Survey offices, farm advisers and flying clubs map fields and quarries where there is no runway. They need a flying-wing drone that takes off and lands vertically from short grass, flies its survey lines on the wing, and travels in an ordinary estate car. One person rigs it in the field and changes the battery between flights. Repairs are done with hand tools, in a workshop with plain machines.

It carries a small stabilised camera. A second instrument may hang under the belly on the buyers' existing plate, which has four M3 holes on 30 × 60 mm. The camera has a 1/4-20 tripod thread.

We expect to sell 60 a year. The maker is a small engineering firm with metal, wood, plastics and composite work in house. Its usual suppliers offer castings, mouldings, printing, sheet work, extrusions, electronics and standard parts.

| Need | Target or limit |
|---|---|
| Span | 2.0 m |
| Flying mass without belly payload | 5.0 kg |
| Belly payload | 0.5 kg |
| Camera | up to 0.1 kg, steadied over ±25° in roll and pitch |
| Flight time, with payload | 45 min |
| Top speed | 100 km/h |
| Hover | holds its heading in a 5 m/s crosswind |
| Pull-up or gust, with payload | 4 g |
| Landing | 1 m/s sink rate, grass up to 60 mm high |
| Transport | each piece within 1.3 × 0.9 m, propellers on |
| Rigging and battery change | no tools |
| Build cost without camera | €4,000 |

## Design

**1. Loads before shapes**

My mass tally comes to about 5.75 kg against the 5.0 kg wanted, so I size everything for 6.25 kg with payload: 6.25 × 9.81 = 61 N. A 2.0 m span with chords of 531 mm in the middle, 414 at y 375 and 260 at y 870 gives about 0.74 m². Wing loading is 61 / 0.74 = 82 Pa, which suits survey flight near 16 m/s.

**2. Three rotors that all work in both kinds of flight**

- Four lift rotors and a pusher need no tilting. But four idle motors, each 45 × 35 mm in the wind, add about 1 N at 16 m/s (157 Pa), where I expect about 6 N of drag in all.
- A tail-sitter is simpler still, but in hover it stands its 0.74 m² broadside to the wind: 0.74 × 15.3 Pa × 1.2 = 14 N at 5 m/s.

I choose two tilting rotors ahead of the wing at y ±331 and one 663 mm behind them. The rear one hangs under its boom and swings aft to push.

**3. Large propellers, leaning 3°**

Hover with payload and the download on the wing needs about 19.5 N from each front rotor and 28 N behind. At 18 inches (0.164 m² of disc) the ideal power is about 505 W. At 65% efficiency that is 35 A from 22.2 V. Twelve-inch propellers would need half as much again.

Motors of 400 rpm/V give 0.0239 N m per ampere:

| Rotor | Hover torque | Lasting | Peak |
|---|---|---|---|
| Front | 0.45 N m | 0.60 (25 A) | 0.83 (35 A) |
| Rear | 0.60 N m | 0.76 (32 A) | 1.07 (45 A) |

Blades this long pass over the body's hump. Leaning the front rotors 3° outward lifts their inner tips by 229 × sin 3° = 12 mm, and they clear by 16 mm. Aft of upright they would strike, so front travel runs 105° forward from a stop pin.

The rear rotor leans too: 28 × sin 3° × 0.379 m = 0.56 N m, which cancels most of its own 0.6 N m. Yaw control comes from parting the front pair. With one upright and one 12° forward, unladen, 17.5 N × sin 12° × 0.331 m = 1.2 N m. A 5 m/s crosswind should ask about 0.3.

**4. A tilt joint without slack**

The thrust line crosses the tilt axis, so the servo mainly holds the overhung motor and propeller, about 0.1 N m, against 0.8 lasting and 2.4 at stall. Two equal 14 mm cranks and a bronze link keep the ratio at 1:1. The link's lever never falls below 6.4 mm. At stall that is 377 N, or 55 MPa across the link's eye.

The cradle runs on two flanged 5 × 10 × 4 bearings. A spacer carries the axle's clamping force between the inner rings, so it doesn't pass through the balls. Forks, cradles and collars are aluminium, turned or milled, because bearing seats must hold their size beside a warm motor. At 180 sets a year, casting tools wouldn't pay.

The 20 × 18 carbon booms see 49 N × 0.193 m = 9.5 N m at worst, or 35 MPa.

**5. Wings that come off by hand**

A one-piece 2 m wing won't fit the car. The joint lies at y 375. A 16 × 14 carbon joiner slides 213 mm into a sleeve across the body. At 4 g the outer wing lifts about 64 N at 0.27 m: 17.3 N m / 166 mm³ = 104 MPa. One thumb screw locks each wing, and a blind-mate plug connects its servo.

**6. Formed skins: cost against mass**

Carbon laminate 0.4 mm thick would save roughly 0.3 kg. But six skins at an assumed 2.5 hours each and €50 an hour cost €750 in lay-up alone, nearly a fifth of the aim. I take vacuum-formed ABS, 0.9 mm on the body and 0.78 on the wings. Simple hollow tools suit 60 sets and leave the outside true.

ABS is soft, so laser-cut 3 mm plywood frames and ribs carry the loads, and foam webs divide the wing skins into panels under 100 mm wide. Printed nylon strips 14 mm deep turn the leading-edge seams into lap joints. Other fittings are sintered PA12, which needs no tools and takes bosses and pegs in one piece.

**7. Elevons on a thin hinge**

At full 25° and 100 km/h I estimate 0.45 N m of hinge moment. The servo gives 0.85 × 18/16 = 0.96 N m at stall and 0.35 lasting, so full deflection is for short use. A 2 mm carbon rod runs through four lugs. Two plain bushes beside the horn take the pushrod's force, because free play invites flutter.

**8. Standing in grass**

Two front legs at x 182 and the lower points of the fins make four feet, so the rear needs no separate legs. The chord plane stands 172 mm up and the lowest spinner 81 mm. A 25 mm foam buffer squeezed by half stops 1 m/s at a peak of about 8 g. At the same 8 g each fin carries 5.9 N × 8 = 47 N. Its own pad is only 12 mm thick. With foam about a third as stiff as the legs' it gives 6 at half squeeze, so that figure counts on the fin flexing the other 6.5 mm as well. That flex has to be worked out, and the pad thickened if it falls short; the result still needs a test.

**9. Battery, leads and camera**

A 22.2 V, 10 Ah pack lies under a magnetic front hatch, with straps and a keyed plug. Long strap slots let it move for balance. Supply, phase and servo leads run inside frames and booms, with a slack loop at each tilt axis. Each lead ends in a plug or a screwed lug, so nothing is soldered in the airframe. The gimbal hangs on four rubber dampers and turns ±30°. Its motors give 0.015 N m lasting, and a 0.1 kg camera 5 mm off balance asks 0.005.

**Making**

- Formed, routed and painted: six ABS skins.
- Laser-cut: plywood frames and ribs, foam webs and buffers, bronze links.
- Sintered: hatches, elevons, fins and fittings.
- Turned or milled: forks, collars, cradles, axles, spinners.
- Bought: carbon tubes, motors, propellers, servos, battery, radios, bearings.

**Assembly and service**

1. Bond keels, frames, sleeve, booms and shelf into the lower shell, lay the long leads, and close it.
2. Fit electronics through the hatches, and the gimbal and rear speed controller from below.
3. Build each nacelle on the bench, join its plugs outside the collar, and screw it on.
4. Screw on the fins. Close each wing, then hinge its elevon.
5. Slide on the wings, strap in the battery, and fit the propellers last.

A nacelle comes off by two screws. With the wing off, undoing one pushrod screw and drawing one rod frees an elevon. The wing servo comes out on its cover. Hand tools do all of this.

**Check**

| Target | Verdict |
|---|---|
| Span 2.0 m | Met: 2,000 mm |
| Mass 5.0 kg | Missed: about 5.75 kg, partly the price of ABS skins. Even carbon skins would leave 5.45 kg; will the buyer take 5.75 kg? |
| Payload 0.5 kg | Four M3 on 30 × 60; peak thrust 121 N against 67 N in hover; to be tested |
| Camera ±25° | Met: ±30° |
| 45 min | To be tested; 80% of 222 Wh less two minutes' hover leaves about 200 W |
| 100 km/h | Missed as rated: 8 inch pitch × 7,000 rpm = 85 km/h in front, and 6 inch gives 64 behind. All three need over 9.4 inch; how much more has to be worked out, with its cost in hover current and in rear hover torque, now 0.60 N m of 0.76 lasting |
| 5 m/s crosswind | To be tested; about four times the estimated yaw moment |
| 4 g | Joiner 104 MPa; skins and bonds to be tested |
| Landing, grass | 81 mm clearance met: 60 mm grass leaves 21 for about 12.5 of landing squeeze; 1 m/s to be tested, once the fin's flex is known |
| Transport | Met, within 1,300 × 900 mm: body 1,120 × 750 mm with blades fore and aft, wing 838 × 560 |
| No tools | Met: thumb screws, magnets, straps |
| €4,000 | Not costed; formed skins, printed fittings and bought tubes serve it, but the parts list must be priced before release |

These weak spots stay open:

- A full-rate landing with sideways drift on gripping ground is the fins' estimated limit. Their side load has to be worked out, and their 0.9 mm walls thickened if it leaves no margin.
- Rotors turning in the forward position would strike the ground, so it can't land under forward power. The flight controller must set the rotors near upright before it lets the motors run on the ground, and hold them there. Before any landing on the wing it must stop the motors and turn the rotors upright too, since a blade that stops pointing down would still strike.
- The elevons have no mass balance and rely on free play staying within about 1°. Flutter could bring it down on someone, and the hinge spar leaves no room for balance weights. So before release it must dive to 120 km/h, a fifth past the top speed, without flutter, over empty ground and with 1° of play; more play than that grounds it.
- ABS grows more with heat than the wood and carbon bonded to it. Whether 0.14 mm of glue takes the difference has to be calculated; if not, it needs a thicker, softer bond.
- The hatches have no gasket. If the buyer wants to fly in rain, they need a foam seal under the rim, and a lower lip to make room for it; I have to ask.
- With its wings off, it tips forward at about 18°. If rigging trials on a slope upset it, the legs must move forward.

The model that follows doesn't have these yet:

- Motor lock: no release without it.
- Flutter dives: still to be flown.
- Coarser propellers: release waits for their hover sums.
- Mass: release waits for the buyer's answer.
- Fins, their pads and the skins' glue: sums to be done first.

design.py (build123d, millimetres) builds the pieces and their assembly, and ends with product, the parts list, where each made piece names the folder of its shop programs. Its other words: bodies: what moves as one, the first standing still; joins: how the copies of a body hold; joints: a tree, each at 0 in the pose drawn; stops: copies that meet at the end of a range; loops: pins that close a linkage; cables: drawn only; order: each copy with the way it comes from, and how far; show: about six seconds of the product at work; yearly: how many are made in a year; spec: the ratings, loads, sizes and flows of such a product; drives: what moves each axis; tools: tool points with their payload; balances: it walks, flies, swims or balances. Part 1 of 4:

FILE: design.py
"""Three-rotor tilting VTOL flying wing. x runs aft from the front rotors, y to starboard; the airframe's z counts from its chord plane."""
import math
from bisect import bisect
from functools import cache

from build123d import *


# ---------------------------------------------------------------- airframe
CHORD_Z = 172  # chord plane above the floor
HALF_SPAN, JOINT_Y, JOINT_GAP = 1000, 375, 0.6
BOOM_Y, REAR_X = 331, 663  # the rotors' Y; the fins stand in line with the front booms
FRONT_CANT = 3  # the front rotors lean outward, so that their blades pass 16 over the hump
REAR_CANT = 3  # the rear rotor leans to starboard, so that its thrust meets its own torque
NOSE_X, LEAD_SWEEP, NOSE_ROUND = -25, 28.5, 6
TAIL_X, TRAIL_SWEEP, TAIL_ROUND, TRAIL_HALF = 505, 13.1, 20, 1.4
TIP_ROWS = [(870, 0), (905, 2), (935, 10), (960, 30), (979, 62), (991, 105), (997, 150), (HALF_SPAN, 205)]  # y, how far the leading edge falls back
# y; crown: height, its place along the chord, nose power, reflex; belly: depth and its place
WING_ROWS = [(0, 88, 0.43, 0.54, 1.55, 58, 0.32), (65, 85, 0.41, 0.63, 1.7, 53, 0.33), (110, 76, 0.40, 0.71, 1.8, 43, 0.34),
             (160, 58, 0.38, 0.73, 1.8, 31, 0.34), (220, 42, 0.34, 0.67, 1.8, 21, 0.33), (290, 31, 0.28, 0.59, 1.8, 17, 0.31),
             (JOINT_Y, 27, 0.25, 0.52, 1.75, 16, 0.30), (870, 17, 0.27, 0.52, 1.5, 9, 0.30), (935, 14, 0.28, 0.52, 1.4, 7.5, 0.30),
             (979, 8.5, 0.32, 0.52, 1.3, 5, 0.32), (997, 3.5, 0.38, 0.5, 1.2, 2.8, 0.38), (HALF_SPAN, 1.6, 0.4, 0.5, 1.2, 1.6, 0.4)]
BELLY_NOSE, BELLY_REFLEX = 0.5, 1.4
HALF_STATIONS = (5, 12, 23, 41, 65, 88, 110, 135, 160, 190, 222, 256, 290, 325, 360, 390, 410)
BODY_STATIONS = (*(-y for y in HALF_STATIONS[::-1]), 0, *HALF_STATIONS)
WING_STATIONS = (JOINT_Y + JOINT_GAP / 2, *range(410, 870, 32), 884, 905, 922, 937, 950, 961, 971, 979, 986, 991, 994, 996, 997.5, 998.8, HALF_SPAN)
CHORD_POINTS = 16
BODY_SKIN, WING_SKIN, BOND = 0.9, 0.78, 0.14
LAP, LAP_WALL, BODY_LAP_Y, WING_LAP_Y = 14, 0.9, 295, 890  # strips behind the leading edge's seam
# stubs: x, half width, crown, belly
STUB_ROUND = (21.4,) * 3
STUB_ROWS = [(112, *STUB_ROUND), (136, *STUB_ROUND), (160, 23, 21.5, 21.3), (185, 27, 21.8, 19), (215, 30, 21.5, 13), (255, 24, 15, 8)]
TAIL_ROWS = [(350, 66, 50, 28), (390, 63, 48.5, 27), (420, 57, 44.5, 26), (470, 43, 34.5, 24), (510, 28, 25.5, 22), (530, 22, 21.8, 21.5), (539, *STUB_ROUND), (551, *STUB_ROUND)]
STUB_BLEND, TAIL_BLEND = 3.5, 20
SPINE_SEAM_X, SPINE_SEAM_W, SPINE_SEAM_DEEP = (396, 541), 0.8, 0.25
# hatches: corners x, y, radius
FRONT_HATCH = [(17.5, 0, 25), (107, 160, 32), (216, 160, 48), (216, -160, 48), (107, -160, 32)]
REAR_HATCH = [(235, 160, 42), (383, 160, 36), (383, -160, 36), (235, -160, 42)]
HATCH_WALL, HATCH_GAP, LIP_IN, LIP_OUT, LIP_THICK, BEAD_DEPTH = 0.95, 0.8, 6, 10, 1.2, 3.2  # lip and bead
LIP_Y = (-165, 174.5)  # the lip's ends, inside the printer's 340
MAGNET_D, MAGNET_H, MAGNET_DEPTH, MAGNET_REACH = 8, 2, 4.4, 15.5
FRONT_MAGNETS = [(62.3, 80, -29.2), (131, 160, -90), (216, 70, 180)]  # x, y on the rim, and the way inward
REAR_MAGNETS = [(235, 70, 0), (312, 160, -90), (383, 85, 180)]
FRONT_GUIDES, REAR_GUIDES = [(45.5, 50, -29.2), (140, 160, -90), (216, 35, 180)], [(235, 105, 0), (335, 160, -90), (383, 45, 180)]  # likewise
GUIDE_PLAY, GUIDE_THICK, GUIDE_STRAIGHT, GUIDE_DEEP, GUIDE_TAPER = 0.3, 1.6, 3.5, 10, 3
FINGER_AT, FINGER_SIZE, FINGER_DEEP, FINGER_WALL = ((155, 164.2), (290, 164.2)), (24, 17.6), 7, 1.2  # a dish under each hatch's starboard edge

# ---------------------------------------------------------------- frames inside the body
PLY, SLOT_PLAY, RIM = 3, 0.2, 6
KEEL_Y, KEEL_X, KEEL_TOP, HALVING_Z = 75, (44, 471.5), 18, -6
BEARER_X, FRONT_FRAME_X, MAIN_FRAME_X, TAIL_FRAME_X, BOOM_FRAME_X = 68, 225, 328, 420, 470
TAIL_FRAME_Y = 170
BODY_RIB_Y = JOINT_Y - JOINT_GAP / 2 - PLY / 2
FRAME_END_Y = BODY_RIB_Y - PLY / 2 - 0.1
TRAY_Z, TRAY_X, TRAY_TONGUE = -20, 46, 110
SHELF_X, SHELF_Y = (230, 384), 132
BOOM_D, BOOM_BORE, BOOM_X = 20, 18, 96  # the boom's mouth, from the rotor's axis
FRONT_BOOM_L, REAR_BOOM_L = 235, 150
PEG_D, BOOM_FLANGE, BOOM_PEG_Y = 4, (19.5, 12.3), 15.5  # printed fittings find their place by two pegs in the plywood
JOINER_X, JOINER_Z, JOINER_D, JOINER_BORE, JOINER_Y, SLEEVE_D = 368, 4, 16, 14, (162, 562), 18
PLUG_X, PLUG_Z, PLUG_SIZE, PLUG_NOSE, PLUG_FLOAT = 344, 3, (16, 10), (12, 6), 0.8  # servo plug in the root ribs
LOCK_X, LOCK_Y, TAB_W, TAB_Z, TAB_TIP_Y, LOCK_SEAT_Z, LOCK_HOLE = 451, 356, 22, (-2, 6), 346, -7, 10
LOCK_PLAY, LOCK_ROOF_PLAY, LOCK_PEGS = 0.8, 0.3, [(LOCK_X + s * 18, 2) for s in (-1, 1)]
LOCK_L, LOCK_INSERT, LOCK_FLANGE, LOCK_WASHER = 12, (5.5, 7), (13, 0.8), (15, 5.3, 1.2)  # the screw draws the insert's flange on to the tab, and bears on a wide washer
LEG_X, LEG_Y, LEG_D, LEG_BORE, LEG_TOP, LEG_SOCKET_Z, LEG_PEG_Z = 182, 87, 10, 8, 8, (-43, KEEL_TOP), (-32, 8)
BUFFER_D, BUFFER_H, FOOT_THICK = 26, 25, 3  # cellular polyurethane: a landing at 1 m/s squeezes it by half, at 8 g
PAYLOAD_HOLES, PAYLOAD_Z, PAYLOAD_BOSS = (30, 60), -60, 9  # four M3 under the belly, between the legs
BAY_X, BAY_SIZE, BAY_CORNER = 278, (92, 110), 12  # camera opening
INLET_X, INLET_Y, INLET_SIZE = 50, 26, (10, 30)
PITOT_AT, PITOT_D, PITOT_Z, PITOT_L, PITOT_PORTS = (104, 57), 8, -64, 60, (2, -2)  # ram and static pressure
LIGHT_X, LIGHT_HOLE = 346, 14
COMPASS_AT, COMPASS_SIZE = (408, 352), (20, 14, 4)  # behind a window of the body rib, far from magnets and supply leads
BUTTON_AT, BUTTON_D, BUTTON_DEEP, BUTTON_LEAD_X = (490, 355), 7, 12, 498  # on top, outboard of the starboard fin and 160 clear of every rotor
BUTTON_PLATE, BUTTON_WAY, BUTTON_SCREW_X, BUTTON_GUARD = (40, 24, 1.6), (23, 18), (-15.5, 15.5), (16, 8)  # the button comes out on its plate; gap and height of its guard
BUTTON_PLUG_AT, BUTTON_PLUG = (490, 365), (16, 8, 5)  # it lies on the belly, and is lifted out on its spare lead
MAIN_PLUG_AT, MAIN_PLUG, MAIN_PLUG_EARS = (-96, 44), (32, 15), 42  # the battery's socket in the front frame: y and z
MAIN_PLUG_ROOM = 0.5  # the plug seats on its shoulder, with its nose so far off the socket's floor

# ---------------------------------------------------------------- wings
RIB_Y = (JOINT_Y + JOINT_GAP / 2 + PLY / 2, 560, 730, 890)
SPAR_X, SPAR_Z, SPAR_SWEEP, SPAR_D, SPAR_BORE, SPAR_L = 398, 3.5, 17, 12, 10, 542
WEBS, WEB_THICK, WEB_NOTCH, WEB_LEAD_AT = ((250, 25), (320, 21), (SPAR_X - 9, SPAR_SWEEP)), 5, 4, 45  # foam: x at the root and sweep
HINGE_X, HINGE_Z, HINGE_SWEEP, HINGE_ROD_D, HINGE_ROD_L = 500, 1.5, 16.9, 2, 600
ELEVON_Y, ELEVON_END_GAP, ELEVON_WALL, ELEVON_TRAVEL = 970, 1.4, 0.8, 25
ELEVON_DUCT = (12, 30)  # behind the hinge, open at both ends: a rod and air pass right through and clear the powder
SKIN_EDGE = (4.6, 3.6)  # the skins end so far ahead of the hinge, at root and tip
LUG_AT, LUG_W, LUG_R, LUG_ARM, LUG_FOOT = (25, 215, 405, 590), 5, 2.6, 3.4, (1.5, 16, 7)  # along the hinge
LUG_PLAY = (1.2, 0.3, 1.2, 1.2)  # one lug locates the elevon along its hinge
LUG_BORE, HINGE_BORE, HINGE_WALL, HINGE_LEAD_IN, FUNNEL_ANGLE, ROD_POINT = 2.05, 2.4, 2.2, 3.6, 25, 3  # the rod's point finds each bore through a funnel
HORN_LUG, BUSH_D, BUSH_BORE, BUSH_L = 1, 3.5, 2.04, 3  # at the lug beside the horn the elevon runs on two bushes, which take the pushrod's force with little play
BUSH_PLAY, BUSH_SUNK, BUSH_BOSS_D, BUSH_BOSS_L = 0.2, 0.2, 6.4, 4  # each is bonded against a shoulder
HINGE_SPAR_AT, HINGE_SPAR_ENDS = 12, (-3, 617)  # ahead of the hinge and along it
HORN_AT, SERVO_AHEAD, SERVO_Z, SERVO_ARM = 262, 52, -2, 16  # from the hinge
WING_SERVO = dict(length=30, thick=10, high=30, nose=8, lug=6, lug_z=-7)
COVER_SIZE, COVER_CENTRE, COVER_SCREWS, COVER_GAP = (56, 54), (-57, HORN_AT - 20), (46, 46), 0.4

# ---------------------------------------------------------------- fins: z, leading edge, thickness
FIN_ROWS = [(-158, 700, 7), (-120, 655, 8), (-80, 600, 10), (-45, 535, 12), (-25, 470, 14), (-11, 425, 15), (5, 386, 16), (22, 371, 16),
            (33, 384, 15), (41, 400, 13.3), (47, 420, 11), (51, 441, 8.3), (54, 470, 4.5), (55.3, 495, 1.8)]
FIN_STATIONS = (-158, -138, -118, -98, -80, -64, -50, -39, -30, -23, -17, -13, -9, -5, 0, 6, 12, 17, 22, 27, 32, 37, 41, 44.5, 47.5, 50, 52, 53.5, 54.6, 55.3)
FIN_NOTCH, FIN_SWEEP, FIN_EDGE, FIN_WALL = (653.5, -11), 26, 1.6, 0.9
FIN_SCREW_X, FIN_SEAT_Z, FIN_INSERT_Z = (482, 515), -15, -5
FIN_BRACES = [*[(x, -40, 0) for x in FIN_SCREW_X], (540, -35, 0), (562, -46, 0), (586, -58, 20), (612, -72, 10), (640, -93, -10), (668, -114, -55)]
FIN_BRACE, SOLE_HOLE_X, SOLE_HOLE = 0.8, 708, 4  # the powder is blown out under the webs' feet, from a hole that the buffer covers
FIN_WEB_Y, FIN_WEB, FIN_FLANGE_Y = 6.5, 1.2, 9  # the fin block is a box, with a web and flanges under each of the fin's walls
FIN_RIB_X, FIN_BLOCK_END, POWDER_HOLE_X = (FIN_SCREW_X[1], 548), 575, (LOCK_X, 471, 531)  # two ribs tie it to the body rib; behind them it is solid
SOLE_X, SOLE_SIZE, FIN_BUFFER_H = 713, (32, 14), 12

# ---------------------------------------------------------------- nacelles: x from the tilt axis toward the body, z toward the motor
BARREL_R, BARREL_BORE_R, BARREL_END, BARREL_FLOOR, PILOT_R = 27.5, 26, 85, 16, 22
CHEEK_TIP, CHEEK_ROUND, CHEEK_TIP_R, CHEEK_LEAD_IN, SLOT_END, SLOT_CORNER = -8, 9, 24.3, 0.6, 17, 10
MOUTH_END, MOUTH_Z, SEAM_X, SEAM_W, SEAM_DEEP = 30, 11, 58, 0.5, 0.3
COLLAR_END, COLLAR_END_R, COLLAR_BORE_R, SPIGOT_L, SPIGOT_R, SPIGOT_BORE_R = 120, 22.5, 20.5, 12, BARREL_BORE_R - 0.03, 23
COLLAR_RECESS_X, COLLAR_RECESS_R = (93.5, 105.5), 22.2  # between the two lands that carry it
CREST_R, CREST_HALF, FLUTE_BALL = 28, 4.5, 9.525
FLUTE_X, FLUTE_R, FLUTE_ANGLES = (93, COLLAR_END), (24.4, 22.2), range(36, 325, 32)
COLLAR_SCREW_X, COLLAR_SEAT_Z = (90, 111), 26.2
SPIGOT_SCREW_X, SPIGOT_SCREW_ANGLES = BARREL_END - SPIGOT_L / 2, (-50, -130)  # from z about x
CARRIER_SCREW_X, CARRIER_SCREW_ANGLES = 24, (167, 193)
STUB_END, BOOM_PLUG_X = COLLAR_END + 0.3, (86, 133)
AXLE_D, AXLE_THREAD, AXLE_PITCH, AXLE_TIP_Y, AXLE_FLOOR_Y = 5, 8, 0.5, -25.6, -26.2
AXLE_HEAD, AXLE_SEAT_Y, AXLE_SEAT_D, AXLE_RELIEF, AXLE_NIP = (11, 2), 26.6, 12, 0.9, 0.04  # its head seats as its shoulder nips the bearings against the far cheek
SPACER_D, SPACER_BORE, SPACER_LAND, CHEEK_PLAY = 7, 5.2, (9.4, 2), 0.2  # two lands hold the spacer in line until the axle is in
BEARING_D, BEARING_W, BEARING_FLANGE, BEARING_SEAT_D, INNER_RING_PROUD = 10, 4, (11.6, 0.8), 9.99, 0.4  # 5 x 10 x 4, flanged, in an N7 seat
STOP_X, STOP_D, STOP_L, STOP_Y, STOP_SEAT_D = 12, 3, 8, 19.3, 2.98  # the cradle lies on this pin when the rotor is upright
STOP_NOTCH_X, STOP_NOTCH_Y, STOP_NOTCH_CORNER = 7.5, STOP_Y - 0.5, 1.6
CRADLE_HALF, CRADLE_X, CRADLE_CORNER_X, CRADLE_Z, CRADLE_BEVEL, CRADLE_HOLE = 21.75, (-23, 13.5), -17.6, (-6.5, 7.5), 4, 8
CRANK, CRANK_ANGLE, CRANK_LUG_R, LINK_Y, LINK_L, LINK_WAIST, LINK_THICK, PIN_L = 14, 42, 3.5, 14, 46, 4.5, 2.28, 2.5
LINK_PIN, HORN_PIN = dict(d=4, thread=3, length=4), dict(d=3, thread=2, length=3)  # shoulder screws
TILT_SERVO = dict(length=35.5, thick=15, high=28, nose=8, lug=6.5, lug_z=-6)
ARM_Z = (1.5, 5.75)  # a servo's arm above its case
TILT_SERVO_Y = LINK_Y - PIN_L / 2 - ARM_Z[1]
LEAD_D, LEAD_PITCH, LEAD_Y, LEAD_BEND = 2.4, 2.5, (-5.8, -11), 8  # the motor's leads: y on the cradle and on the servo's back
CLIP_Z, CLIP_THICK, CLIP_SCREW_AT = (-5, 2), 3.5, (1.5, -1.5)  # they are clamped to the cradle
TIE_AT, TIE_BAND, CARRIER_WEB = (66, 15), (2.5, 1), (2.5, 9.5)  # and tied to the carrier's web, which is thin above the servo to let their plug pass
MOTOR_PLUG_D, MOTOR_PLUG_X = 13.5, (97, 129)  # stowed in the boom's mouth
COIL_X, COIL_R, COIL_PITCH, COIL_TURNS = 148, 6.5, 28, 3  # 65 of spare lead in the boom, so that the plugs are joined outside it
LEAD_IN, MOTOR_SINK_R = 0.3, 3.36
MOTOR_R, STATOR_R, STACK_Z, MOTOR_HOLES = 22.35, 20, 9, 25  # outrunners: four M3 on a 25 mm circle
FRONT_MOTOR, REAR_MOTOR = dict(high=34.5, stack=14), dict(high=36.5, stack=18)  # 4014 and 4018
SHAFT_D, SHAFT_BORE, SHAFT_L, SHAFT_TAPPED, WASHER_H = 6, 6.1, 32, 9, 1.6  # M6 shaft with M3 in its end
BACKPLATE_H, HUB_D, HUB_H = 2.5, 22, 11
VENTS, VENT_D, VENT_R = 8, 8.5, 16  # in the backplate, over the bell's windows
SPINNER_R, SPINNER_ARC, SPINNER_NOSE, SPINNER_FLAT_R = 23.5, 60, 6, 3  # the head of its red screw completes the nose
SPINNER_ROOM = [(22.3, 0), (22.3, 3), (20.6, 14), (17.7, 23), (12.9, SHAFT_L)]  # r, z
SPINNER_HOLE, NOTCH_W, NOTCH_H, NOTCH_CORNER = 3.4, 20, 15, 2.286
# a front blade: radius, chord, angle, thickness, rise
BLADE_ROWS = [(7, 15, 8, 9, 0), (24, 17, 20, 8, 0), (40, 28, 30, 6.5, 0.5), (60, 42, 28, 5.5, 1.5), (85, 47, 21, 4.8, 1.8), (120, 42, 15, 4, 2.2),
              (160, 34, 11.4, 3, 2.8), (200, 26, 9.2, 2.2, 3.4), (222, 21, 8.3, 1.7, 3.8), (228.6, 15, 8, 1.2, 4)]
FRONT_PITCH, REAR_PITCH = 8, 6  # inches: the rear rotor carries the most in hover, and the finer pitch asks less torque for it
BLADE_ANGLES = (132, 48.5, 22)  # port, starboard, rear

# ---------------------------------------------------------------- equipment
BATTERY_X, BATTERY_SIZE, STRAP_X, STRAP_W, STRAP_THICK = 118, (140, 75, 45), (96, 160), 20, 1.2
ESC_SIZE, FRONT_ESC_AT = (64, 25, 10), (150, 57)
REAR_ESC_X, REAR_ESC_SIZE, SINK_SIZE, SINK_SCREW_Y = 386, (25, 56, 12), (35, 82, 1.5), (-36, 36)  # its heat sink lies in the belly, in the air that the rear rotor draws
SINK_FINS, SINK_PITCH, SINK_FIN = 13, 5, (1, 7)
SEAT_DEEP, SEAT_CORNER, SEAT_PLAY, SEAT_GAP = 3, 4, 0.2, 0.4  # a plate that lies flush in the skin sits on a ledge
SHELF_TOP, DAMPER_D, DAMPER_H, BOARD_THICK = KEEL_TOP + PLY, 8, 10, 1.6
CONTROLLER_AT, CONTROLLER_SIZE, CONTROLLER_HOLES = (276, 0), (64, 64), (56, 56)
POWER_AT, POWER_SIZE, POWER_HOLES = (312, -92), (84, 76), (76, 68)
CONTROLLER_SOCKETS = {  # from the board's middle
    "port tilt": (-16, -26.5), "servo rails": (-1.5, -25.5), "power": (15, -27), "port elevon": (26.5, -16), "rear tilt": (26.5, -4), "rear motor": (27.5, 5.7), "starboard elevon": (26.5, 15.5),
    "starboard tilt": (-17, 26.5), "airspeed": (-6.2, 27.5), "GPS": (5, 27.5), "radio": (17.3, 27.5), "port motor": (-27.5, -17), "camera": (-27.5, -6.5), "USB": (-27.5, 5), "starboard motor": (-27.5, 16),
    "light": (18.5, -11), "gimbal": (18.5, 0), "receiver": (18.5, 11)}
POWER_SOCKETS = {"servo rails": (35, 4), "power": (36.5, -16), "gimbal": (36, 19), "button": (25.5, 4)}
BATTERY_PADS, TERMINAL_SIZE, TERMINAL_PITCH = ((-33, -3), (-33, 13)), (10, 10, 6.3), 4.435  # minus and plus: M4 terminals with nine pins
RING_THICK, RING_BARREL, RING_REACH, RING_HEADING = 1, 6.5, 18, 195  # ring lugs on the leads of the battery's socket
MOTOR_PADS, PAD_PITCH = ((-22, 32), (-2, 32), (18, 32)), 7.2  # XT60 sockets for the port, starboard and rear speed controller
SUPPLY_PLUG, SUPPLY_PLUG_Z = (15.5, 8), (8, 15.5, 25, 28)  # from the board: the plug's mouth, its floor, its leads and its top
GPS_AT, RADIO_AT, RECEIVER_AT, GIMBAL_DRIVER_AT, AIRSPEED_AT = (284, 103), (338, 104), (362, 54), (330, 22), (284, 60)
SHELF_WINDOWS = [(CONTROLLER_AT, (44, 44)), ((POWER_AT[0], -102), (60, 42)), ((250, -104), (26, 40)), ((247, 104), (20, 40)), ((331, -22), (26, 40)),
                 ((364, -10), (26, 76)), ((369, -102), (18, 42)), ((369, 104), (18, 40)), ((251, 61), (28, 16)), ((251, -61), (28, 16)), (GPS_AT, (22, 22))]  # middle and size
GIMBAL_AT, GIMBAL_HOLES, GIMBAL_PLATE, GIMBAL_POST_X = (268, 0, -28), (66, 90), 3, 49
GIMBAL_MOTOR_D, GIMBAL_MOTOR_H, GIMBAL_MOTOR_HOLES, GIMBAL_ARM_Y = 28, 18, 12, 28
CAMERA_SIZE, LENS, CAMERA_Y = (32, 30, 38), (22, 9), -10  # off the roll axis, to balance the pitch motor

MIN_Z, MAX_Z = (Align.CENTER, Align.CENTER, Align.MIN), (Align.CENTER, Align.CENTER, Align.MAX)
SUBTRACT, INTERSECT = Mode.SUBTRACT, Mode.INTERSECT


# ================================================================ the wing's surface
def sin(a):
    return math.sin(math.radians(a))


def cos(a):
    return math.cos(math.radians(a))


def tan(a):
    return math.tan(math.radians(a))


def steps(a, b, n):
    return [a + (b - a) * k / n for k in range(n + 1)]


def between(rows, at):
    """A table's row at any station, on curves that pass through its rows and never overshoot them."""
    rates = [[(v - u) / (b[0] - a[0]) for u, v in zip(a, b)] for a, b in zip(rows, rows[1:])]
    first = rates[0] if rows[0][0] else [1] + [0] * len(rows[0])  # level on the centreline
    slopes = [first, *([2 * p * q / (p + q) if p * q > 0 else 0 for p, q in zip(a, b)] for a, b in zip(rates, rates[1:])), rates[-1]]
    k = min(max(bisect([r[0] for r in rows], at) - 1, 0), len(rows) - 2)
    h = rows[k + 1][0] - rows[k][0]
    t = (at - rows[k][0]) / h
    return [(1 + 2 * t) * (1 - t) ** 2 * a + t * (1 - t) ** 2 * h * p + t * t * (3 - 2 * t) * b + t * t * (t - 1) * h * q
            for a, b, p, q in zip(rows[k], rows[k + 1], slopes[k], slopes[k + 1])][1:]


@cache
def lead(y):
    return NOSE_X + tan(LEAD_SWEEP) * math.hypot(y, NOSE_ROUND) + (between(TIP_ROWS, abs(y))[0] if abs(y) > TIP_ROWS[0][0] else 0)


def trail(y):
    return TAIL_X + tan(TRAIL_SWEEP) * math.hypot(y, TAIL_ROUND)


@cache
def wing_row(y):
    return between(WING_ROWS, abs(y))


def aerofoil(s, high, at, nose, reflex, edge):
    """Height of a reflexed section at the fraction s of its chord."""
    if s < at:
        return high * (1 - (1 - max(s, 0) / at) ** 2) ** nose
    u = (s - at) / (1 - at)
    return edge + (high - edge) * (1 - reflex * u * u + (reflex - 1) * u ** 3)


def height(x, y, side):
    crown, at, nose, reflex, belly, belly_at = wing_row(y)
    shape = (crown, at, nose, reflex) if side > 0 else (belly, belly_at, BELLY_NOSE, BELLY_REFLEX)
    return aerofoil((x - lead(y)) / (trail(y) - lead(y)), *shape, TRAIL_HALF)


def normal(x, y, side, step=0.01):
    dx, dy = height(x + step, y, side) - height(x - step, y, side), height(x, y + step, side) - height(x, y - step, side)
    return Vector(-dx, -dy, 2 * step * side).normalized()


def level(x, y, side, depth=0.0):
    """z of the crown (side 1) or the belly (-1), or of a layer so deep under it."""
    return side * height(x, y, side) - depth / normal(x, y, side).Z


def on_skin(x, y, side, heading=0):
    """A place on the surface, with z outward."""
    n, way = normal(x, y, side), Vector(cos(heading), sin(heading), 0)
    return Location(Plane((x, y, level(x, y, side)), x_dir=way - Vector(0, 0, way.dot(n) / n.Z), z_dir=n))


def side_points(y, side, depth):
    """One side of the section at y, from the leading edge aft."""
    a, b = lead(y), trail(y)
    points = [Vector(a + depth * min(math.hypot(1, (lead(y + 0.01) - a) / 0.01), 16), y, 0)]
    for k in range(1, CHORD_POINTS + 1):
        x = a + (b - a) * (1 - cos(90 * k / CHORD_POINTS))
        n = normal(x, y, side)
        reach = depth / max(1 - n.Y ** 2, 0.1)
        x_in = b - depth if k == CHORD_POINTS else max(x - reach * n.X, points[0].X + 0.6 * (x - a))
        points.append(Vector(x_in, y, side * max(height(x, y, side) - reach * abs(n.Z), min(0.35, 0.5 * height(x, y, side)))))
    return points


def curve(points):
    return Edge.make_spline(points, parameters=list(range(len(points))))


def closed(*edges):
    """A wire of these curves, each joined to the next by a line."""
    return Wire([e for a, b in zip(edges, edges[1:] + edges[:1]) for e in (a, Edge.make_line(a @ 1, b @ 0))])


@cache
def hull(depth=0.0):
    """The centre body as a solid, or the room so deep inside it."""
    return Solid.make_loft([closed(curve(side_points(y, 1, depth)[::-1] + side_points(y, -1, depth)[1:])) for y in BODY_STATIONS])


@cache
def layer(stations, side, outer, inner, first=0, last=CHORD_POINTS):
    """What lies between two depths under the crown or the belly."""
    return Solid.make_loft([closed(curve(side_points(y, side, outer)[first:last + 1]), curve(side_points(y, side, inner)[first:last + 1][::-1])) for y in stations])


def stub_section(rows, x, depth):
    """Half width, half height and centre of a stub's elliptic section."""
    (w, crown, belly), ahead = between(rows, x), between(rows, x + 0.1)
    w, crown, belly = (v - depth * math.hypot(1, (u - v) / 0.1) for v, u in zip((w, crown, belly), ahead))
    return w, (crown + belly) / 2, (crown - belly) / 2


def stub(rows, depth=0.0):
    sections = []
    for x in steps(rows[0][0] + depth, rows[-1][0] - depth, 28):
        w, h, z = stub_section(rows, x, depth)
        ring = [Vector(x, w * sin(a), z - h * cos(a)) for a in range(0, 360, 20)]
        sections.append(Wire([Edge.make_spline(ring, periodic=True, parameters=list(range(len(ring) + 1)))]))
    return Solid.make_loft(sections)


@cache
def body(depth=0.0):
    """The centre body with its three stubs, before it is trimmed."""
    with BuildPart() as part:
        add(hull(depth))
        add(stub(TAIL_ROWS, depth))
        with Locations((0, -BOOM_Y), (0, BOOM_Y)):
            add(stub(STUB_ROWS, depth))
        creases = [e for e in part.edges() if e.bounding_box().size.X > 60 and 20 < e.bounding_box().size.Y < 200]
        fillet([e for e in creases if e.is_closed], STUB_BLEND + depth)
        fillet([e for e in creases if not e.is_closed], TAIL_BLEND + depth)
    return part.part


def block(x, y, z):
    """A box between three pairs of coordinates."""
    return Solid.make_box(x[1] - x[0], y[1] - y[0], z[1] - z[0], Plane((x[0], y[0], z[0])))


def rod(d, a, b):
    a, b = Vector(a), Vector(b)
    return Solid.make_cylinder(d / 2, (b - a).length, Plane(a, z_dir=b - a))


def corners(size, centre=(0, 0)):
    return [(centre[0] + i * size[0] / 2, centre[1] + j * size[1] / 2) for i in (-1, 1) for j in (-1, 1)]


def other_hand(place):
    """The port twin of a starboard place, for a piece that is symmetric about its own XZ plane."""
    p = Plane(place)
    return Location(Plane(*(Vector(v.X, -v.Y, v.Z) for v in (p.origin, p.x_dir, p.z_dir))))


def both(*places):
    return [*places, *map(other_hand, places)]


def port(shape):
    with BuildPart() as part:
        add(mirror(shape, Plane.XZ, mode=Mode.PRIVATE))
    return part.part


# ================================================================ centre body
def hatch_outline(rows, grow=0.0):
    with BuildSketch() as outline:
        Polygon(*[r[:2] for r in rows[::-1]], align=None)
        for x, y, radius in rows:
            fillet(outline.vertices().sort_by_distance((x, y, 0))[0], radius)
        if grow:
            offset(amount=grow)
    return outline.sketch


def hatch_column(rows, grow=0.0):
    return Solid.extrude(hatch_outline(rows, grow).face().moved(Pos(0, 0, 10)), (0, 0, 100))


def plate_outline(size, grow=0.0, at=(0, 0)):
    with BuildSketch() as outline:
        with Locations(at):
            RectangleRounded(size[0] + 2 * grow, size[1] + 2 * grow, SEAT_CORNER + grow)
    return outline.sketch


def belly_openings():
    with BuildSketch() as openings:
        with Locations((BAY_X, 0)):
            RectangleRounded(*BAY_SIZE, BAY_CORNER)
        add(plate_outline(SINK_SIZE, SEAT_GAP, (REAR_ESC_X, 0)))
        with Locations((INLET_X, -INLET_Y), (INLET_X, INLET_Y)):
            SlotOverall(*INLET_SIZE[::-1], rotation=90)
        for x, y, d in belly_holes():
            with Locations((x, y)):
                Circle(d / 2)
    return openings.sketch


def belly_holes():
    pairs = [(LEG_X, LEG_Y, LEG_D + 1), (LOCK_X, LOCK_Y, LOCK_HOLE), *[(x, BOOM_Y, 5) for x in FIN_SCREW_X]]
    return [(*PITOT_AT, PITOT_D + 0.4), (LIGHT_X, 0, LIGHT_HOLE + 1), *[(*at, PAYLOAD_BOSS + 0.6) for at in payload_spots()], *[(x, s * y, d) for x, y, d in pairs for s in (-1, 1)]]


def payload_spots():
    return corners(PAYLOAD_HOLES, (LEG_X, 0))


def finger_outline(at, grow=0.0):
    with BuildSketch() as outline:
        with Locations(at):
            RectangleRounded(FINGER_SIZE[0] + 2 * grow, FINGER_SIZE[1] + 2 * grow, 5 + grow)
    return outline.sketch


def finger_column(at, grow, deep):
    """The room over a floor that lies so deep under the crown."""
    return Solid.extrude(finger_outline(at, grow).face(), (0, 0, 100)).split(Plane(on_skin(*at, 1) * Pos(0, 0, -deep)), Keep.TOP)


def button_opening():
    return plate_outline(BUTTON_PLATE, SEAT_GAP, BUTTON_AT)


@cache
def shell_half(side):
    y = JOINT_Y - JOINT_GAP / 2
    with BuildPart() as shell:
        add(body())
        add(body(BODY_SKIN), mode=SUBTRACT)
        add(block((-50, 650), (-y, y), sorted((side * BOND / 2, side * 100))), mode=INTERSECT)
        for y in (-BOOM_Y, BOOM_Y):  # the stubs end at the collars
            add(block((100, STUB_END), (y - 30, y + 30), (-30, 30)), mode=SUBTRACT)
        add(rear_trim(), mode=SUBTRACT)
    return shell.part


def rear_trim():
    return block((REAR_X - STUB_END, 560), (-30, 30), (-30, 30))


def spine_seam():
    """The floor of the seam along the tail's spine, as x and z."""
    return [(x, between(TAIL_ROWS, x)[1] - SPINE_SEAM_DEEP) for x in steps(*SPINE_SEAM_X, 16)]


def make_upper_shell():
    with BuildPart() as shell:
        add(shell_half(1))
        for rows in (FRONT_HATCH, REAR_HATCH):
            add(hatch_column(rows, HATCH_GAP / 2), mode=SUBTRACT)
        for at in FINGER_AT:
            add(finger_column(at, 0, FINGER_DEEP), mode=SUBTRACT)
        extrude(button_opening(), amount=30, dir=(0, 0, 1), mode=SUBTRACT)
        with BuildSketch(Plane.XZ):
            with BuildLine():
                floor = Spline(*spine_seam())
                Polyline(floor @ 1, floor @ 1 + (0, 5), floor @ 0 + (0, 5), floor @ 0)
            make_face()
        extrude(amount=SPINE_SEAM_W / 2, both=True, mode=SUBTRACT)
    return shell.part


def make_lower_shell():
    openings = belly_openings()
    with BuildPart() as shell:
        add(shell_half(-1))
        extrude(openings, amount=100, dir=(0, 0, -1), mode=SUBTRACT)
    return shell.part


def magnet_places(rows):
    """Where two magnets meet, with x pointing away from the rim."""
    return [on_skin(x + MAGNET_REACH * cos(way), s * (y + MAGNET_REACH * sin(way)), 1, s * way) * Pos(0, 0, -MAGNET_DEPTH) for x, y, way in rows for s in (-1, 1)]


def crown_layer(outer, inner):
    return layer(BODY_STATIONS, 1, outer, inner, 1, CHORD_POINTS - 2)


def guide(x, y, way):
    """A tapered fin under a hatch; it runs down the lip's edge and centres the hatch before the magnets catch."""
    inward, wide = Vector(cos(way), sin(way)), 8
    edge = Vector(x, y) + inward * (LIP_IN + GUIDE_PLAY)
    z0, z1 = (level(p.X, p.Y, 1) for p in (edge, edge + inward * wide))
    with BuildPart() as fin:
        with BuildSketch(Plane((edge.X, edge.Y, z0), x_dir=inward, z_dir=inward.cross(Vector(0, 0, 1)))):
            Polygon((0, -0.6), (0, -GUIDE_STRAIGHT), (GUIDE_TAPER, -GUIDE_DEEP), (GUIDE_TAPER + 1.5, -GUIDE_DEEP), (wide, z1 - z0 - 0.6), align=None)
        extrude(amount=GUIDE_THICK / 2, both=True)
    return fin.part


def hatch(rows, magnets, guides):
    bead = hatch_column(rows, -LIP_IN - 1) - hatch_column(rows, -LIP_IN - 2.2)
    with BuildPart() as lid:
        add(crown_layer(0, HATCH_WALL) & hatch_column(rows, -HATCH_GAP / 2))
        add(crown_layer(HATCH_WALL / 2, BEAD_DEPTH) & bead)  # stiffens the hatch
        add([guide(x, s * y, s * way) for x, y, way in guides for s in (-1, 1)])
        with Locations(*magnet_places(magnets)):
            Cylinder(MAGNET_D / 2 + 1.4, MAGNET_DEPTH - 0.5, align=MIN_Z)
            Cylinder(MAGNET_D / 2 + 0.1, MAGNET_H + 0.05, align=MIN_Z, mode=SUBTRACT)
    return lid.part


def make_front_hatch():
    return hatch(FRONT_HATCH, FRONT_MAGNETS, FRONT_GUIDES)


def make_rear_hatch():
    return hatch(REAR_HATCH, REAR_MAGNETS, REAR_GUIDES)


LIP_DEPTH = BODY_SKIN + BOND


def make_hatch_frame():
    ring = hatch_column(FRONT_HATCH, LIP_OUT) + hatch_column(REAR_HATCH, LIP_OUT) + [finger_column(at, 5, FINGER_DEEP) for at in FINGER_AT]
    ring = (ring & block((0, TAIL_X), LIP_Y, (0, 100))) - hatch_column(FRONT_HATCH, -LIP_IN) - hatch_column(REAR_HATCH, -LIP_IN)
    with BuildPart() as frame:
        with Locations(*magnet_places(FRONT_MAGNETS + REAR_MAGNETS)):  # an arm under the lip carries each magnet
            Cylinder(MAGNET_D / 2 + 1.4, MAGNET_H + 1, align=MAX_Z)
            add(block((-MAGNET_REACH - 1.5, 0), (-5, 5), (-MAGNET_H - 1, -0.6)))
            add(block((-MAGNET_REACH - 1.5, -MAGNET_REACH + 1.5), (-5, 5), (-2, MAGNET_DEPTH)))
            Cylinder(MAGNET_D / 2 + 0.1, MAGNET_H + 0.05, align=MAX_Z, mode=SUBTRACT)
        add([finger_column(at, FINGER_WALL, FINGER_DEEP + FINGER_WALL) for at in FINGER_AT])
        add(hull(LIP_DEPTH + LIP_THICK / 2), mode=INTERSECT)
        add(crown_layer(LIP_DEPTH, LIP_DEPTH + LIP_THICK) & ring)
        add([finger_column(at, 0, FINGER_DEEP) for at in FINGER_AT], mode=SUBTRACT)
    return frame.part


def make_nose_strip():
    """Bonded into the lower shell's leading edge; the upper shell closes on it, so that the seam is a lap joint."""
    edge = [(lead(y) + LAP, y) for y in (-BODY_LAP_Y, 0, BODY_LAP_Y)]
    with BuildPart() as strip:
        add(hull(BODY_SKIN + BOND))
        with BuildSketch():
            Polygon(*edge, (NOSE_X, BODY_LAP_Y), (NOSE_X, -BODY_LAP_Y), align=None)
        extrude(amount=60, both=True, mode=INTERSECT)
        add(hull(BODY_SKIN + BOND + LAP_WALL), mode=SUBTRACT)
    return strip.part


# ================================================================ plywood: ribs lie along x, frames across
@cache
def cut_through(across, at, skin):
    """Belly and crown inside the body's skins, less the glue, along a frame or a rib: rows of station and z."""
    cut = hull(skin + BOND).intersect(Plane.YZ.offset(at) if across else Plane.XZ.offset(-at))
    points = [p for edge in cut.edges() if edge.geom_type == GeomType.BSPLINE for p in edge.positions(steps(0, 1, int(edge.length / 2) + 1))]
    return [sorted((p.Y if across else p.X, p.Z) for p in points if side * p.Z > 0) for side in (-1, 1)]


def headroom(across, at, skin, u):
    if at > JOINT_Y and not across:
        return [level(u, at, side, skin + BOND) for side in (-1, 1)]
    pairs = [rows[min(max(bisect(rows, (u,)), 1), len(rows) - 1) - 1:][:2] for rows in cut_through(across, at, skin)]
    return [z0 + (z1 - z0) * (u - u0) / (u1 - u0) for (u0, z0), (u1, z1) in pairs]


def plate_levels(across, at, skin):
    """How far down and up a plate reaches at each station."""
    return lambda u: [pick(zs) for pick, zs in zip((max, min), zip(*(headroom(across, at + d, skin, u) for d in (-PLY / 2, PLY / 2))))]


def rib_levels(y, skin):
    return plate_levels(False, y, skin)


def frame_levels(x, skin=BODY_SKIN):
    return plate_levels(True, x, skin)


def former(levels, stations):
    """The face between belly and crown."""
    return Face(closed(Edge.make_spline([Vector(u, levels(u)[0]) for u in stations]), Edge.make_spline([Vector(u, levels(u)[1]) for u in stations[::-1]])))


def rib_stations(y, setback, end):
    nose = lead(abs(y) + PLY / 2) + setback
    return [nose + (end - nose) * (1 - cos(a)) for a in steps(8, 90, 20)]


def window(levels, u0, u1, top=100, rim=RIM):
    """A lightening hole that leaves a rim along both skins."""
    (a0, a1), (b0, b1) = [(low + rim, min(high, top) - rim) for low, high in (levels(u0), levels(u1))]
    with BuildSketch() as hole:
        Polygon((u0, a0), (u1, b0), (u1, b1), (u0, a1), align=None)
        fillet(hole.vertices(), min(6, 0.38 * min(a1 - a0, b1 - b0)))
    return hole.sketch


def braced(levels, a, b, top):
    """A window from a to b with a diagonal that carries the shear."""
    (a0, a1), (b0, b1) = [((u, levels(u)[0] + RIM + 1), (u, min(levels(u)[1], top) - RIM - 1)) for u in (a, b)]
    start, end = Vector(a0), Vector(b1)
    with BuildSketch() as holes:
        Polygon(*(a0, b0, b1, a1)[::1 if a < b else -1], align=None)
        add(Face.make_rect(2 * (end - start).length, RIM, Plane((start + end) / 2, x_dir=end - start)), mode=SUBTRACT)
        fillet(holes.vertices(), 1.5)
    return holes.sketch


def patch(u, v):
    return Face.make_rect(u[1] - u[0], v[1] - v[0], Plane(((u[0] + u[1]) / 2, (v[0] + v[1]) / 2, 0)))


def cutout(at, size, play):
    return patch(*[(c - s / 2 - play, c + s / 2 + play) for c, s in zip(at, size)])


def slot(u, z0, z1):
    return patch((u - (PLY + SLOT_PLAY) / 2, u + (PLY + SLOT_PLAY) / 2), (z0, z1))


def disc(u, v, d):
    return Face(Wire.make_circle(d / 2, Plane((u, v, 0))))


def plywood(outline, cuts, thick=PLY):
    with BuildPart() as plate:
        with BuildSketch():
            add(outline)
            for cut in cuts:
                add(cut, mode=SUBTRACT)
        extrude(amount=thick)
    return plate.part


def peg_holes(spots):
    return [disc(*at, PEG_D + 0.1) for at in spots]


def boom_pegs(y, cant=0):
    return [(y + s * BOOM_PEG_Y * cos(cant), s * BOOM_PEG_Y * sin(cant)) for s in (-1, 1)]


def rib_place(y, thick=PLY):
    return Pos(0, y + thick / 2, 0) * Rot(90, 0, 0)


def frame_place(x):
    return Location(Plane.YZ.offset(x - PLY / 2))


def make_keel():
    levels = rib_levels(KEEL_Y, BODY_SKIN)
    return plywood(former(levels, [KEEL_X[0] + (KEEL_X[1] - KEEL_X[0]) * (1 - cos(a)) for a in steps(0, 90, 24)]), [
        patch((0, REAR_HATCH[1][0] + LIP_OUT + 4), (KEEL_TOP, 100)),
        *[slot(x, HALVING_Z, 100) for x in (FRONT_FRAME_X, MAIN_FRAME_X, TAIL_FRAME_X)],
        disc(JOINER_X, JOINER_Z, SLEEVE_D + SLOT_PLAY), *peg_holes((LEG_X, z) for z in LEG_PEG_Z),
        *[window(levels, *u, KEEL_TOP, 8) for u in ((238, 272), (280, 316))],
        *[window(lambda x: (TRAY_Z + PLY, KEEL_TOP), *u) for u in ((62, 100), (108, 146))],
        window(levels, 386, 410, KEEL_TOP)])


def make_tray_bearer():
    y = KEEL_Y - PLY / 2 - 0.1
    return plywood(former(frame_levels(BEARER_X), steps(-y, y, 30)), [
        patch((-KEEL_Y, KEEL_Y), (TRAY_Z, 100)), *[window(frame_levels(BEARER_X), *u, TRAY_Z, 5) for u in ((-50, -6), (6, 50))]])


def keel_slots():
    return [slot(y, -100, HALVING_Z) for y in (-KEEL_Y, KEEL_Y)]


def wide_frame_cuts(levels, windows, top=100):
    return [*keel_slots(), *[disc(y, 0, BOOM_D + SLOT_PLAY) for y in (-BOOM_Y, BOOM_Y)],
            *[braced(levels, s * a, s * b, top if a < SHELF_Y else 100) for a, b in windows for s in (-1, 1)]]


def main_plug_screws():
    return [(MAIN_PLUG_AT[0] + s * MAIN_PLUG_EARS / 2, MAIN_PLUG_AT[1]) for s in (-1, 1)]


def make_front_frame():
    levels, y = frame_levels(FRONT_FRAME_X), FRONT_HATCH[2][1] + LIP_OUT
    under_lip = former(frame_levels(FRONT_FRAME_X, LIP_DEPTH + LIP_THICK), steps(-y - 5, y + 5, 36))
    return plywood(former(levels, steps(-FRAME_END_Y, FRAME_END_Y, 60)), [
        patch((-y, y), (0, 100)) - under_lip,
        window(lambda u: (TRAY_Z - RIM, 78), -KEEL_Y + 9, KEEL_Y - 9),
        *[window(lambda u: (0, levels(u)[1]), *u, top, RIM + 2) for u, top in (((-124, -86), MAIN_PLUG_AT[1] - MAIN_PLUG[1] / 2), ((86, 124), 100))],
        cutout(MAIN_PLUG_AT, MAIN_PLUG, 0.1), *[disc(*at, 3.4) for at in main_plug_screws()],
        *peg_holes(boom_pegs(-BOOM_Y, FRONT_CANT) + boom_pegs(BOOM_Y, -FRONT_CANT)),
        *wide_frame_cuts(levels, ((172, 228), (238, 300)))])


def make_main_frame():
    levels = frame_levels(MAIN_FRAME_X)
    return plywood(former(levels, steps(-FRAME_END_Y, FRAME_END_Y, 60)), [
        Face(Wire.make_polygon([(-SHELF_Y - 3, KEEL_TOP), (SHELF_Y + 3, KEEL_TOP), (SHELF_Y + 78, 70), (0, 120), (-SHELF_Y - 78, 70)])),
        *[window(levels, *u, KEEL_TOP, RIM + 2) for u in ((-64, -5), (5, 64))],
        *wide_frame_cuts(levels, ((86, 136), (184, 246), (256, 306)), KEEL_TOP)])


def tail_former(x, y):
    w, h, z = stub_section(TAIL_ROWS, x + PLY / 2, BODY_SKIN + BOND)
    inside_hull = former(frame_levels(x), steps(-y, y, 24))
    with BuildSketch() as outline:
        add(inside_hull)
        with Locations((0, z)):
            Ellipse(w, h)
    return outline.sketch


def make_tail_frame():
    levels = frame_levels(TAIL_FRAME_X)
    return plywood(tail_former(TAIL_FRAME_X, TAIL_FRAME_Y), [
        *keel_slots(), disc(0, 0, BOOM_D + SLOT_PLAY), *[window(levels, *u) for u in ((-158, -86), (86, 158))]])


def make_boom_frame():
    return plywood(tail_former(BOOM_FRAME_X, KEEL_Y - PLY / 2 - 0.1), [disc(0, 0, BOOM_D + SLOT_PLAY), *peg_holes(boom_pegs(0, -REAR_CANT))])


def joint_cuts(play):
    """What crosses the wing joint: the servo plug and the lock tab."""
    return [cutout((PLUG_X, PLUG_Z), PLUG_SIZE, 0.1), patch((LOCK_X - TAB_W / 2 - play, LOCK_X + TAB_W / 2 + play), (TAB_Z[0] - play, TAB_Z[1] + play))]

def make_body_rib():
    levels = rib_levels(BODY_RIB_Y, BODY_SKIN)
    return plywood(former(levels, rib_stations(BODY_RIB_Y, 6, trail(BODY_RIB_Y) - 14)), [
        disc(JOINER_X, JOINER_Z, SLEEVE_D + SLOT_PLAY), *joint_cuts(LOCK_PLAY + 0.5), *peg_holes(LOCK_PEGS), *[window(levels, *u) for u in ((236, 272), (280, 316), (388, 424))]])


def make_battery_tray():
    y, end = KEEL_Y - PLY / 2 - 0.1, FRONT_FRAME_X - PLY / 2 - 0.1
    strap_y = BATTERY_SIZE[1] / 2 + STRAP_THICK / 2
    with BuildSketch() as outline:
        add(patch((TRAY_X, end), (-y, y)))
        add(patch((end, end + PLY), (-TRAY_TONGUE / 2, TRAY_TONGUE / 2)))
        with Locations(*[(x, s * strap_y) for x in STRAP_X for s in (-1, 1)]):  # long, so that the pack can be moved for balance
            SlotOverall(STRAP_W + 20, PLY, mode=SUBTRACT)
        with Locations(*[(x, 0) for x in (90, 130, 170)]):
            RectangleRounded(32, 50, 6, mode=SUBTRACT)
        with Locations((204, 0)):
            RectangleRounded(20, 100, 6, mode=SUBTRACT)
        with Locations((88, -57)):
            RectangleRounded(40, 20, 6, mode=SUBTRACT)
    return plywood(outline.sketch, [disc(*PITOT_AT, PITOT_D + SLOT_PLAY)])


def damper_spots():
    return corners(CONTROLLER_HOLES, CONTROLLER_AT) + corners(POWER_HOLES, POWER_AT), corners(GIMBAL_HOLES, (BAY_X, 0))


def make_shelf():
    on_top, below = damper_spots()
    with BuildSketch() as outline:
        with Locations((sum(SHELF_X) / 2, 0)):
            RectangleRounded(SHELF_X[1] - SHELF_X[0], 2 * SHELF_Y, 8)
        for at, size in SHELF_WINDOWS:
            with Locations(at):
                RectangleRounded(*size, 6, mode=SUBTRACT)
    return plywood(outline.sketch, [disc(*p, 3.4) for p in on_top + below])


# ================================================================ printed fittings in the body
def peg(face, way):
    """It stands on a fitting's face and goes nearly through the plywood."""
    r, length = PEG_D / 2 - 0.05, PLY - 0.2
    return Location(Plane(face, z_dir=way)) * turned((0, -1), (r, -1), (r, length - 0.5), (r - 0.5, length), (0, length))


def boom_plug(reach):
    """Bonded on the boom: its drum fills the stub and carries the collar. Its flange stops on the frame and spreads the load, and two pegs set the rotor's lean."""
    r, length = COLLAR_BORE_R - 0.1, BOOM_PLUG_X[1] - BOOM_PLUG_X[0]
    pegs = [peg((reach, y, z), (1, 0, 0)) for y, z in boom_pegs(0)]
    with BuildPart() as plug:
        with BuildSketch(Plane.YZ.offset(BOOM_PLUG_X[0])):
            Circle(r)
            Circle(r - 1.2, mode=SUBTRACT)
            Circle(BOOM_D / 2 + 1.5)
            with PolarLocations(15, 6, 30):
                Rectangle(9, 1.2)
            with Locations((0, 15)):
                Rectangle(7.5, 9)
        extrude(amount=length)
        chamfer(plug.edges().filter_by(GeomType.CIRCLE).group_by(Axis.X)[0].sort_by(SortBy.RADIUS)[-1], 0.5)
        add(rod(BOOM_D + 2.4, (BOOM_PLUG_X[1], 0, 0), (reach, 0, 0)))
        with BuildSketch(Plane.YZ.offset(reach)):
            Ellipse(*BOOM_FLANGE)
        extrude(amount=-4)
        add(pegs)
        add(rod(BOOM_D + 0.2, (BOOM_X, 0, 0), (reach, 0, 0)), mode=SUBTRACT)
        chamfer(plug.edges().filter_by(GeomType.CIRCLE).filter_by_position(Axis.X, reach - 0.01, reach + 0.01).sort_by(SortBy.RADIUS)[-1], 0.5)
        add(Solid.make_cone(BOOM_D / 2 + 0.5, BOOM_BORE / 2, BOOM_X - BOOM_PLUG_X[0], Plane.YZ.offset(BOOM_PLUG_X[0])), mode=SUBTRACT)
        for x in COLLAR_SCREW_X:
            add(rod(4, (x, 0, r - 7.2), (x, 0, r + 1)), mode=SUBTRACT)
    return plug.part


def make_boom_plug():
    return boom_plug(FRONT_FRAME_X - PLY / 2 - 0.05)


def make_rear_boom_plug():
    return boom_plug(REAR_X - BOOM_FRAME_X - PLY / 2 - 0.05)


def make_leg_socket():
    """Its foot is pegged and bonded to the keel over its whole depth; the payload mount backs it."""
    reach, (z0, z1) = LEG_Y - KEEL_Y - PLY / 2 - 0.05, LEG_SOCKET_Z
    pegs = [peg((0, -reach, z), (0, -1, 0)) for z in LEG_PEG_Z]
    with BuildPart() as socket:
        with BuildSketch(Plane.XY.offset(z0)):
            Circle(LEG_D / 2 + 2)
            add(patch((-18, 18), (-reach, -reach + 1.6)))
            for s in (-1, 1):
                add(Face(Wire.make_polygon([(s * x, y) for x, y in ((4, 0), (13, -reach + 1), (15.4, -reach + 1), (6.4, 0))][::s])))
        extrude(amount=z1 - z0)
        add(pegs)
        add(rod(LEG_D + 0.2, (0, 0, z0), (0, 0, LEG_TOP)), mode=SUBTRACT)
        add(rod(LEG_BORE, (0, 0, LEG_TOP), (0, 0, z1)), mode=SUBTRACT)
        chamfer(socket.edges().filter_by(GeomType.CIRCLE).group_by(Axis.Z)[0].sort_by(SortBy.RADIUS)[0], 0.5)
    return socket.part


def make_leg_foot():
    """It spreads the leg's load over the buffer."""
    r, bore, top = BUFFER_D / 2, LEG_D / 2 + 0.1, FOOT_THICK + 10
    return turned((0, 0), (r, 0), (r, 1.5), (bore + 1.4, FOOT_THICK + 2), (bore + 1.4, top), (bore + 0.4, top), (bore, top - 0.4), (bore, FOOT_THICK), (0, FOOT_THICK))


def make_leg_buffer():
    with BuildPart() as buffer:
        Cylinder(BUFFER_D / 2, BUFFER_H, align=MIN_Z)
    return buffer.part


def make_payload_mount():
    """A beam from keel to keel under the tray; its four bosses stand out through the belly."""
    y, top, low, wall = KEEL_Y - PLY / 2 - 0.1, TRAY_Z - 0.05, PAYLOAD_Z - 5, 1.6
    with BuildPart() as mount:
        add(block((LEG_X - wall / 2, LEG_X + wall / 2), (-y, y), (low, top)))
        with BuildSketch(Plane.YZ.offset(LEG_X)):
            with Locations(*[(u, top - 15) for u in (-52, 0, 52)]):
                SlotOverall(28, 14)
        extrude(amount=wall, both=True, mode=SUBTRACT)
        for s in (-1, 1):
            add(block((LEG_X - 10, LEG_X + 10), sorted((s * y, s * (y - wall))), (low, top)))
            add(block((LEG_X - PAYLOAD_HOLES[0] / 2, LEG_X + PAYLOAD_HOLES[0] / 2), [(s * PAYLOAD_HOLES[1] + d) / 2 for d in (-wall, wall)], (low, top - 20)))
        add(hull(BODY_SKIN + BOND), mode=INTERSECT)
        with Locations(*[(*at, PAYLOAD_Z) for at in payload_spots()]):
            Cylinder(PAYLOAD_BOSS / 2, 16, align=MIN_Z)
            Cylinder(2, 9, align=MIN_Z, mode=SUBTRACT)
    return mount.part


BUTTON_PLACE, SINK_PLACE = on_skin(*BUTTON_AT, 1), on_skin(REAR_ESC_X, 0, -1)


def plate_seat(size, way, screws):
    """About a place on the skin: the bosses under a flush plate, and the room for the plate, for what it carries and for its screws."""
    deep = size[2] + 6
    with BuildPart() as bosses:
        with Locations(*screws):
            Cylinder(3.4, deep, align=MAX_Z)
    with BuildPart() as room:
        with BuildSketch(Plane.XY.offset(-size[2])):
            add(plate_outline(size, SEAT_PLAY))
        extrude(amount=10)
        with BuildSketch():
            RectangleRounded(*way, 2)
            with Locations(*screws):
                Circle(0.85)
        extrude(amount=-deep)
    return bosses.part, room.part


def make_controller_frame():
    """Bonded round the belly's opening; the rear speed controller is screwed into it from below."""
    bosses, room = plate_seat(SINK_SIZE, (REAR_ESC_SIZE[0] + 2, REAR_ESC_SIZE[1] + 6), [(0, y) for y in SINK_SCREW_Y])
    with BuildPart() as frame:
        with BuildSketch(Plane(SINK_PLACE * Pos(0, 0, -SEAT_DEEP))):
            add(plate_outline(SINK_SIZE, 4))
        extrude(amount=10)
        add(SINK_PLACE * bosses)
        add(Pos(0, 0, BOND) * body(BODY_SKIN), mode=INTERSECT)
        add(SINK_PLACE * room, mode=SUBTRACT)
    return frame.part


def fin_block(button):
    """Hard point between the skins, pegged to the body rib: it bears the fin's walls and screws, and takes the wing's lock tab."""
    x0, x1, roof, tall = LOCK_X - TAB_W / 2 - LOCK_PLAY, LOCK_X + TAB_W / 2 + LOCK_PLAY, TAB_Z[1] + LOCK_ROOF_PLAY, (-30, 30)
    length, width, webs = (x0 - 2, FIN_BLOCK_END), (BOOM_Y - FIN_FLANGE_Y, BOOM_Y + FIN_FLANGE_Y), (BOOM_Y - FIN_WEB_Y, BOOM_Y + FIN_WEB_Y)
    pegs = [peg((x, FRAME_END_Y, z), (0, 1, 0)) for x, z in LOCK_PEGS]
    bosses, room = plate_seat(BUTTON_PLATE, BUTTON_WAY, [(x, 0) for x in BUTTON_SCREW_X])
    with BuildPart() as part:
        add(block(length, width, tall))
        add(hull(BODY_SKIN + BOND + LAP_WALL), mode=SUBTRACT)  # leaves the flanges
        for y in webs:
            add(block(length, (y - FIN_WEB / 2, y + FIN_WEB / 2), tall))
        add(block((FIN_RIB_X[1], FIN_BLOCK_END), width, tall))
        for x in FIN_SCREW_X:
            add(rod(10, (x, BOOM_Y, -30), (x, BOOM_Y, 30)))
            add(block((x - FIN_WEB / 2, x + FIN_WEB / 2), webs, tall))
        for x in FIN_RIB_X:
            add(block((x - FIN_WEB / 2, x + FIN_WEB / 2), (webs[1], FRAME_END_Y), tall))
            add(block((x - 5, x + 5), (FRAME_END_Y - FIN_WEB, FRAME_END_Y), tall))
        for x in (x0 - 2, x1):
            add(block((x, x + 2), (webs[0], FRAME_END_Y), tall))
        add(block((LOCK_PEGS[0][0] - PEG_D, LOCK_PEGS[1][0] + PEG_D), (FRAME_END_Y - 1.5, FRAME_END_Y), tall))
        add(block((x0 - 1, x1 + 1), (TAB_TIP_Y - 3, FRAME_END_Y), (TAB_Z[0] - 2, roof + 1.7)))
        add(rod(LOCK_WASHER[0] + 3, (LOCK_X, LOCK_Y, -30), (LOCK_X, LOCK_Y, 0)))
        if button:
            add(block((x1, FIN_RIB_X[0]), (webs[1], FRAME_END_Y), tall).split(Plane(BUTTON_PLACE * Pos(0, 0, -SEAT_DEEP)), Keep.TOP))
            add(BUTTON_PLACE * bosses)
        add(hull(BODY_SKIN + BOND), mode=INTERSECT)
        if button:
            add(BUTTON_PLACE * room, mode=SUBTRACT)
        add(block((x0, x1), (TAB_TIP_Y - 5, JOINT_Y), (TAB_Z[0], roof)), mode=SUBTRACT)
        chamfer(part.faces().filter_by(Plane.XZ).sort_by_distance((LOCK_X, JOINT_Y, roof + 1))[0].inner_wires()[0].edges(), 0.5)
        add(pegs)
        add(rod(4 + 2 * LOCK_PLAY, (LOCK_X, LOCK_Y, -30), (LOCK_X, LOCK_Y, 30)), mode=SUBTRACT)
        add(rod(LOCK_WASHER[0] + 0.4, (LOCK_X, LOCK_Y, -30), (LOCK_X, LOCK_Y, LOCK_SEAT_Z + LOCK_WASHER[2])), mode=SUBTRACT)
        with BuildSketch(Plane.XZ.offset(-BOOM_Y)):  # the powder comes out of each cell, and the button's plug passes
            with Locations(*[(x, 1) for x in POWDER_HOLE_X]):
                Circle(2.5)
            with Locations((BUTTON_LEAD_X, 0)):
                RectangleRounded(BUTTON_PLUG[1] + 2, BUTTON_PLUG[2] + 1.5, 1.5)
        extrude(amount=FIN_FLANGE_Y, both=True, mode=SUBTRACT)
        for x in FIN_SCREW_X:
            add(rod(4, (x, BOOM_Y, -30), (x, BOOM_Y, FIN_INSERT_Z + 7.5)), mode=SUBTRACT)
    return part.part


def make_fin_block():
    return fin_block(button=True)


def make_port_fin_block():
    return port(fin_block(button=False))
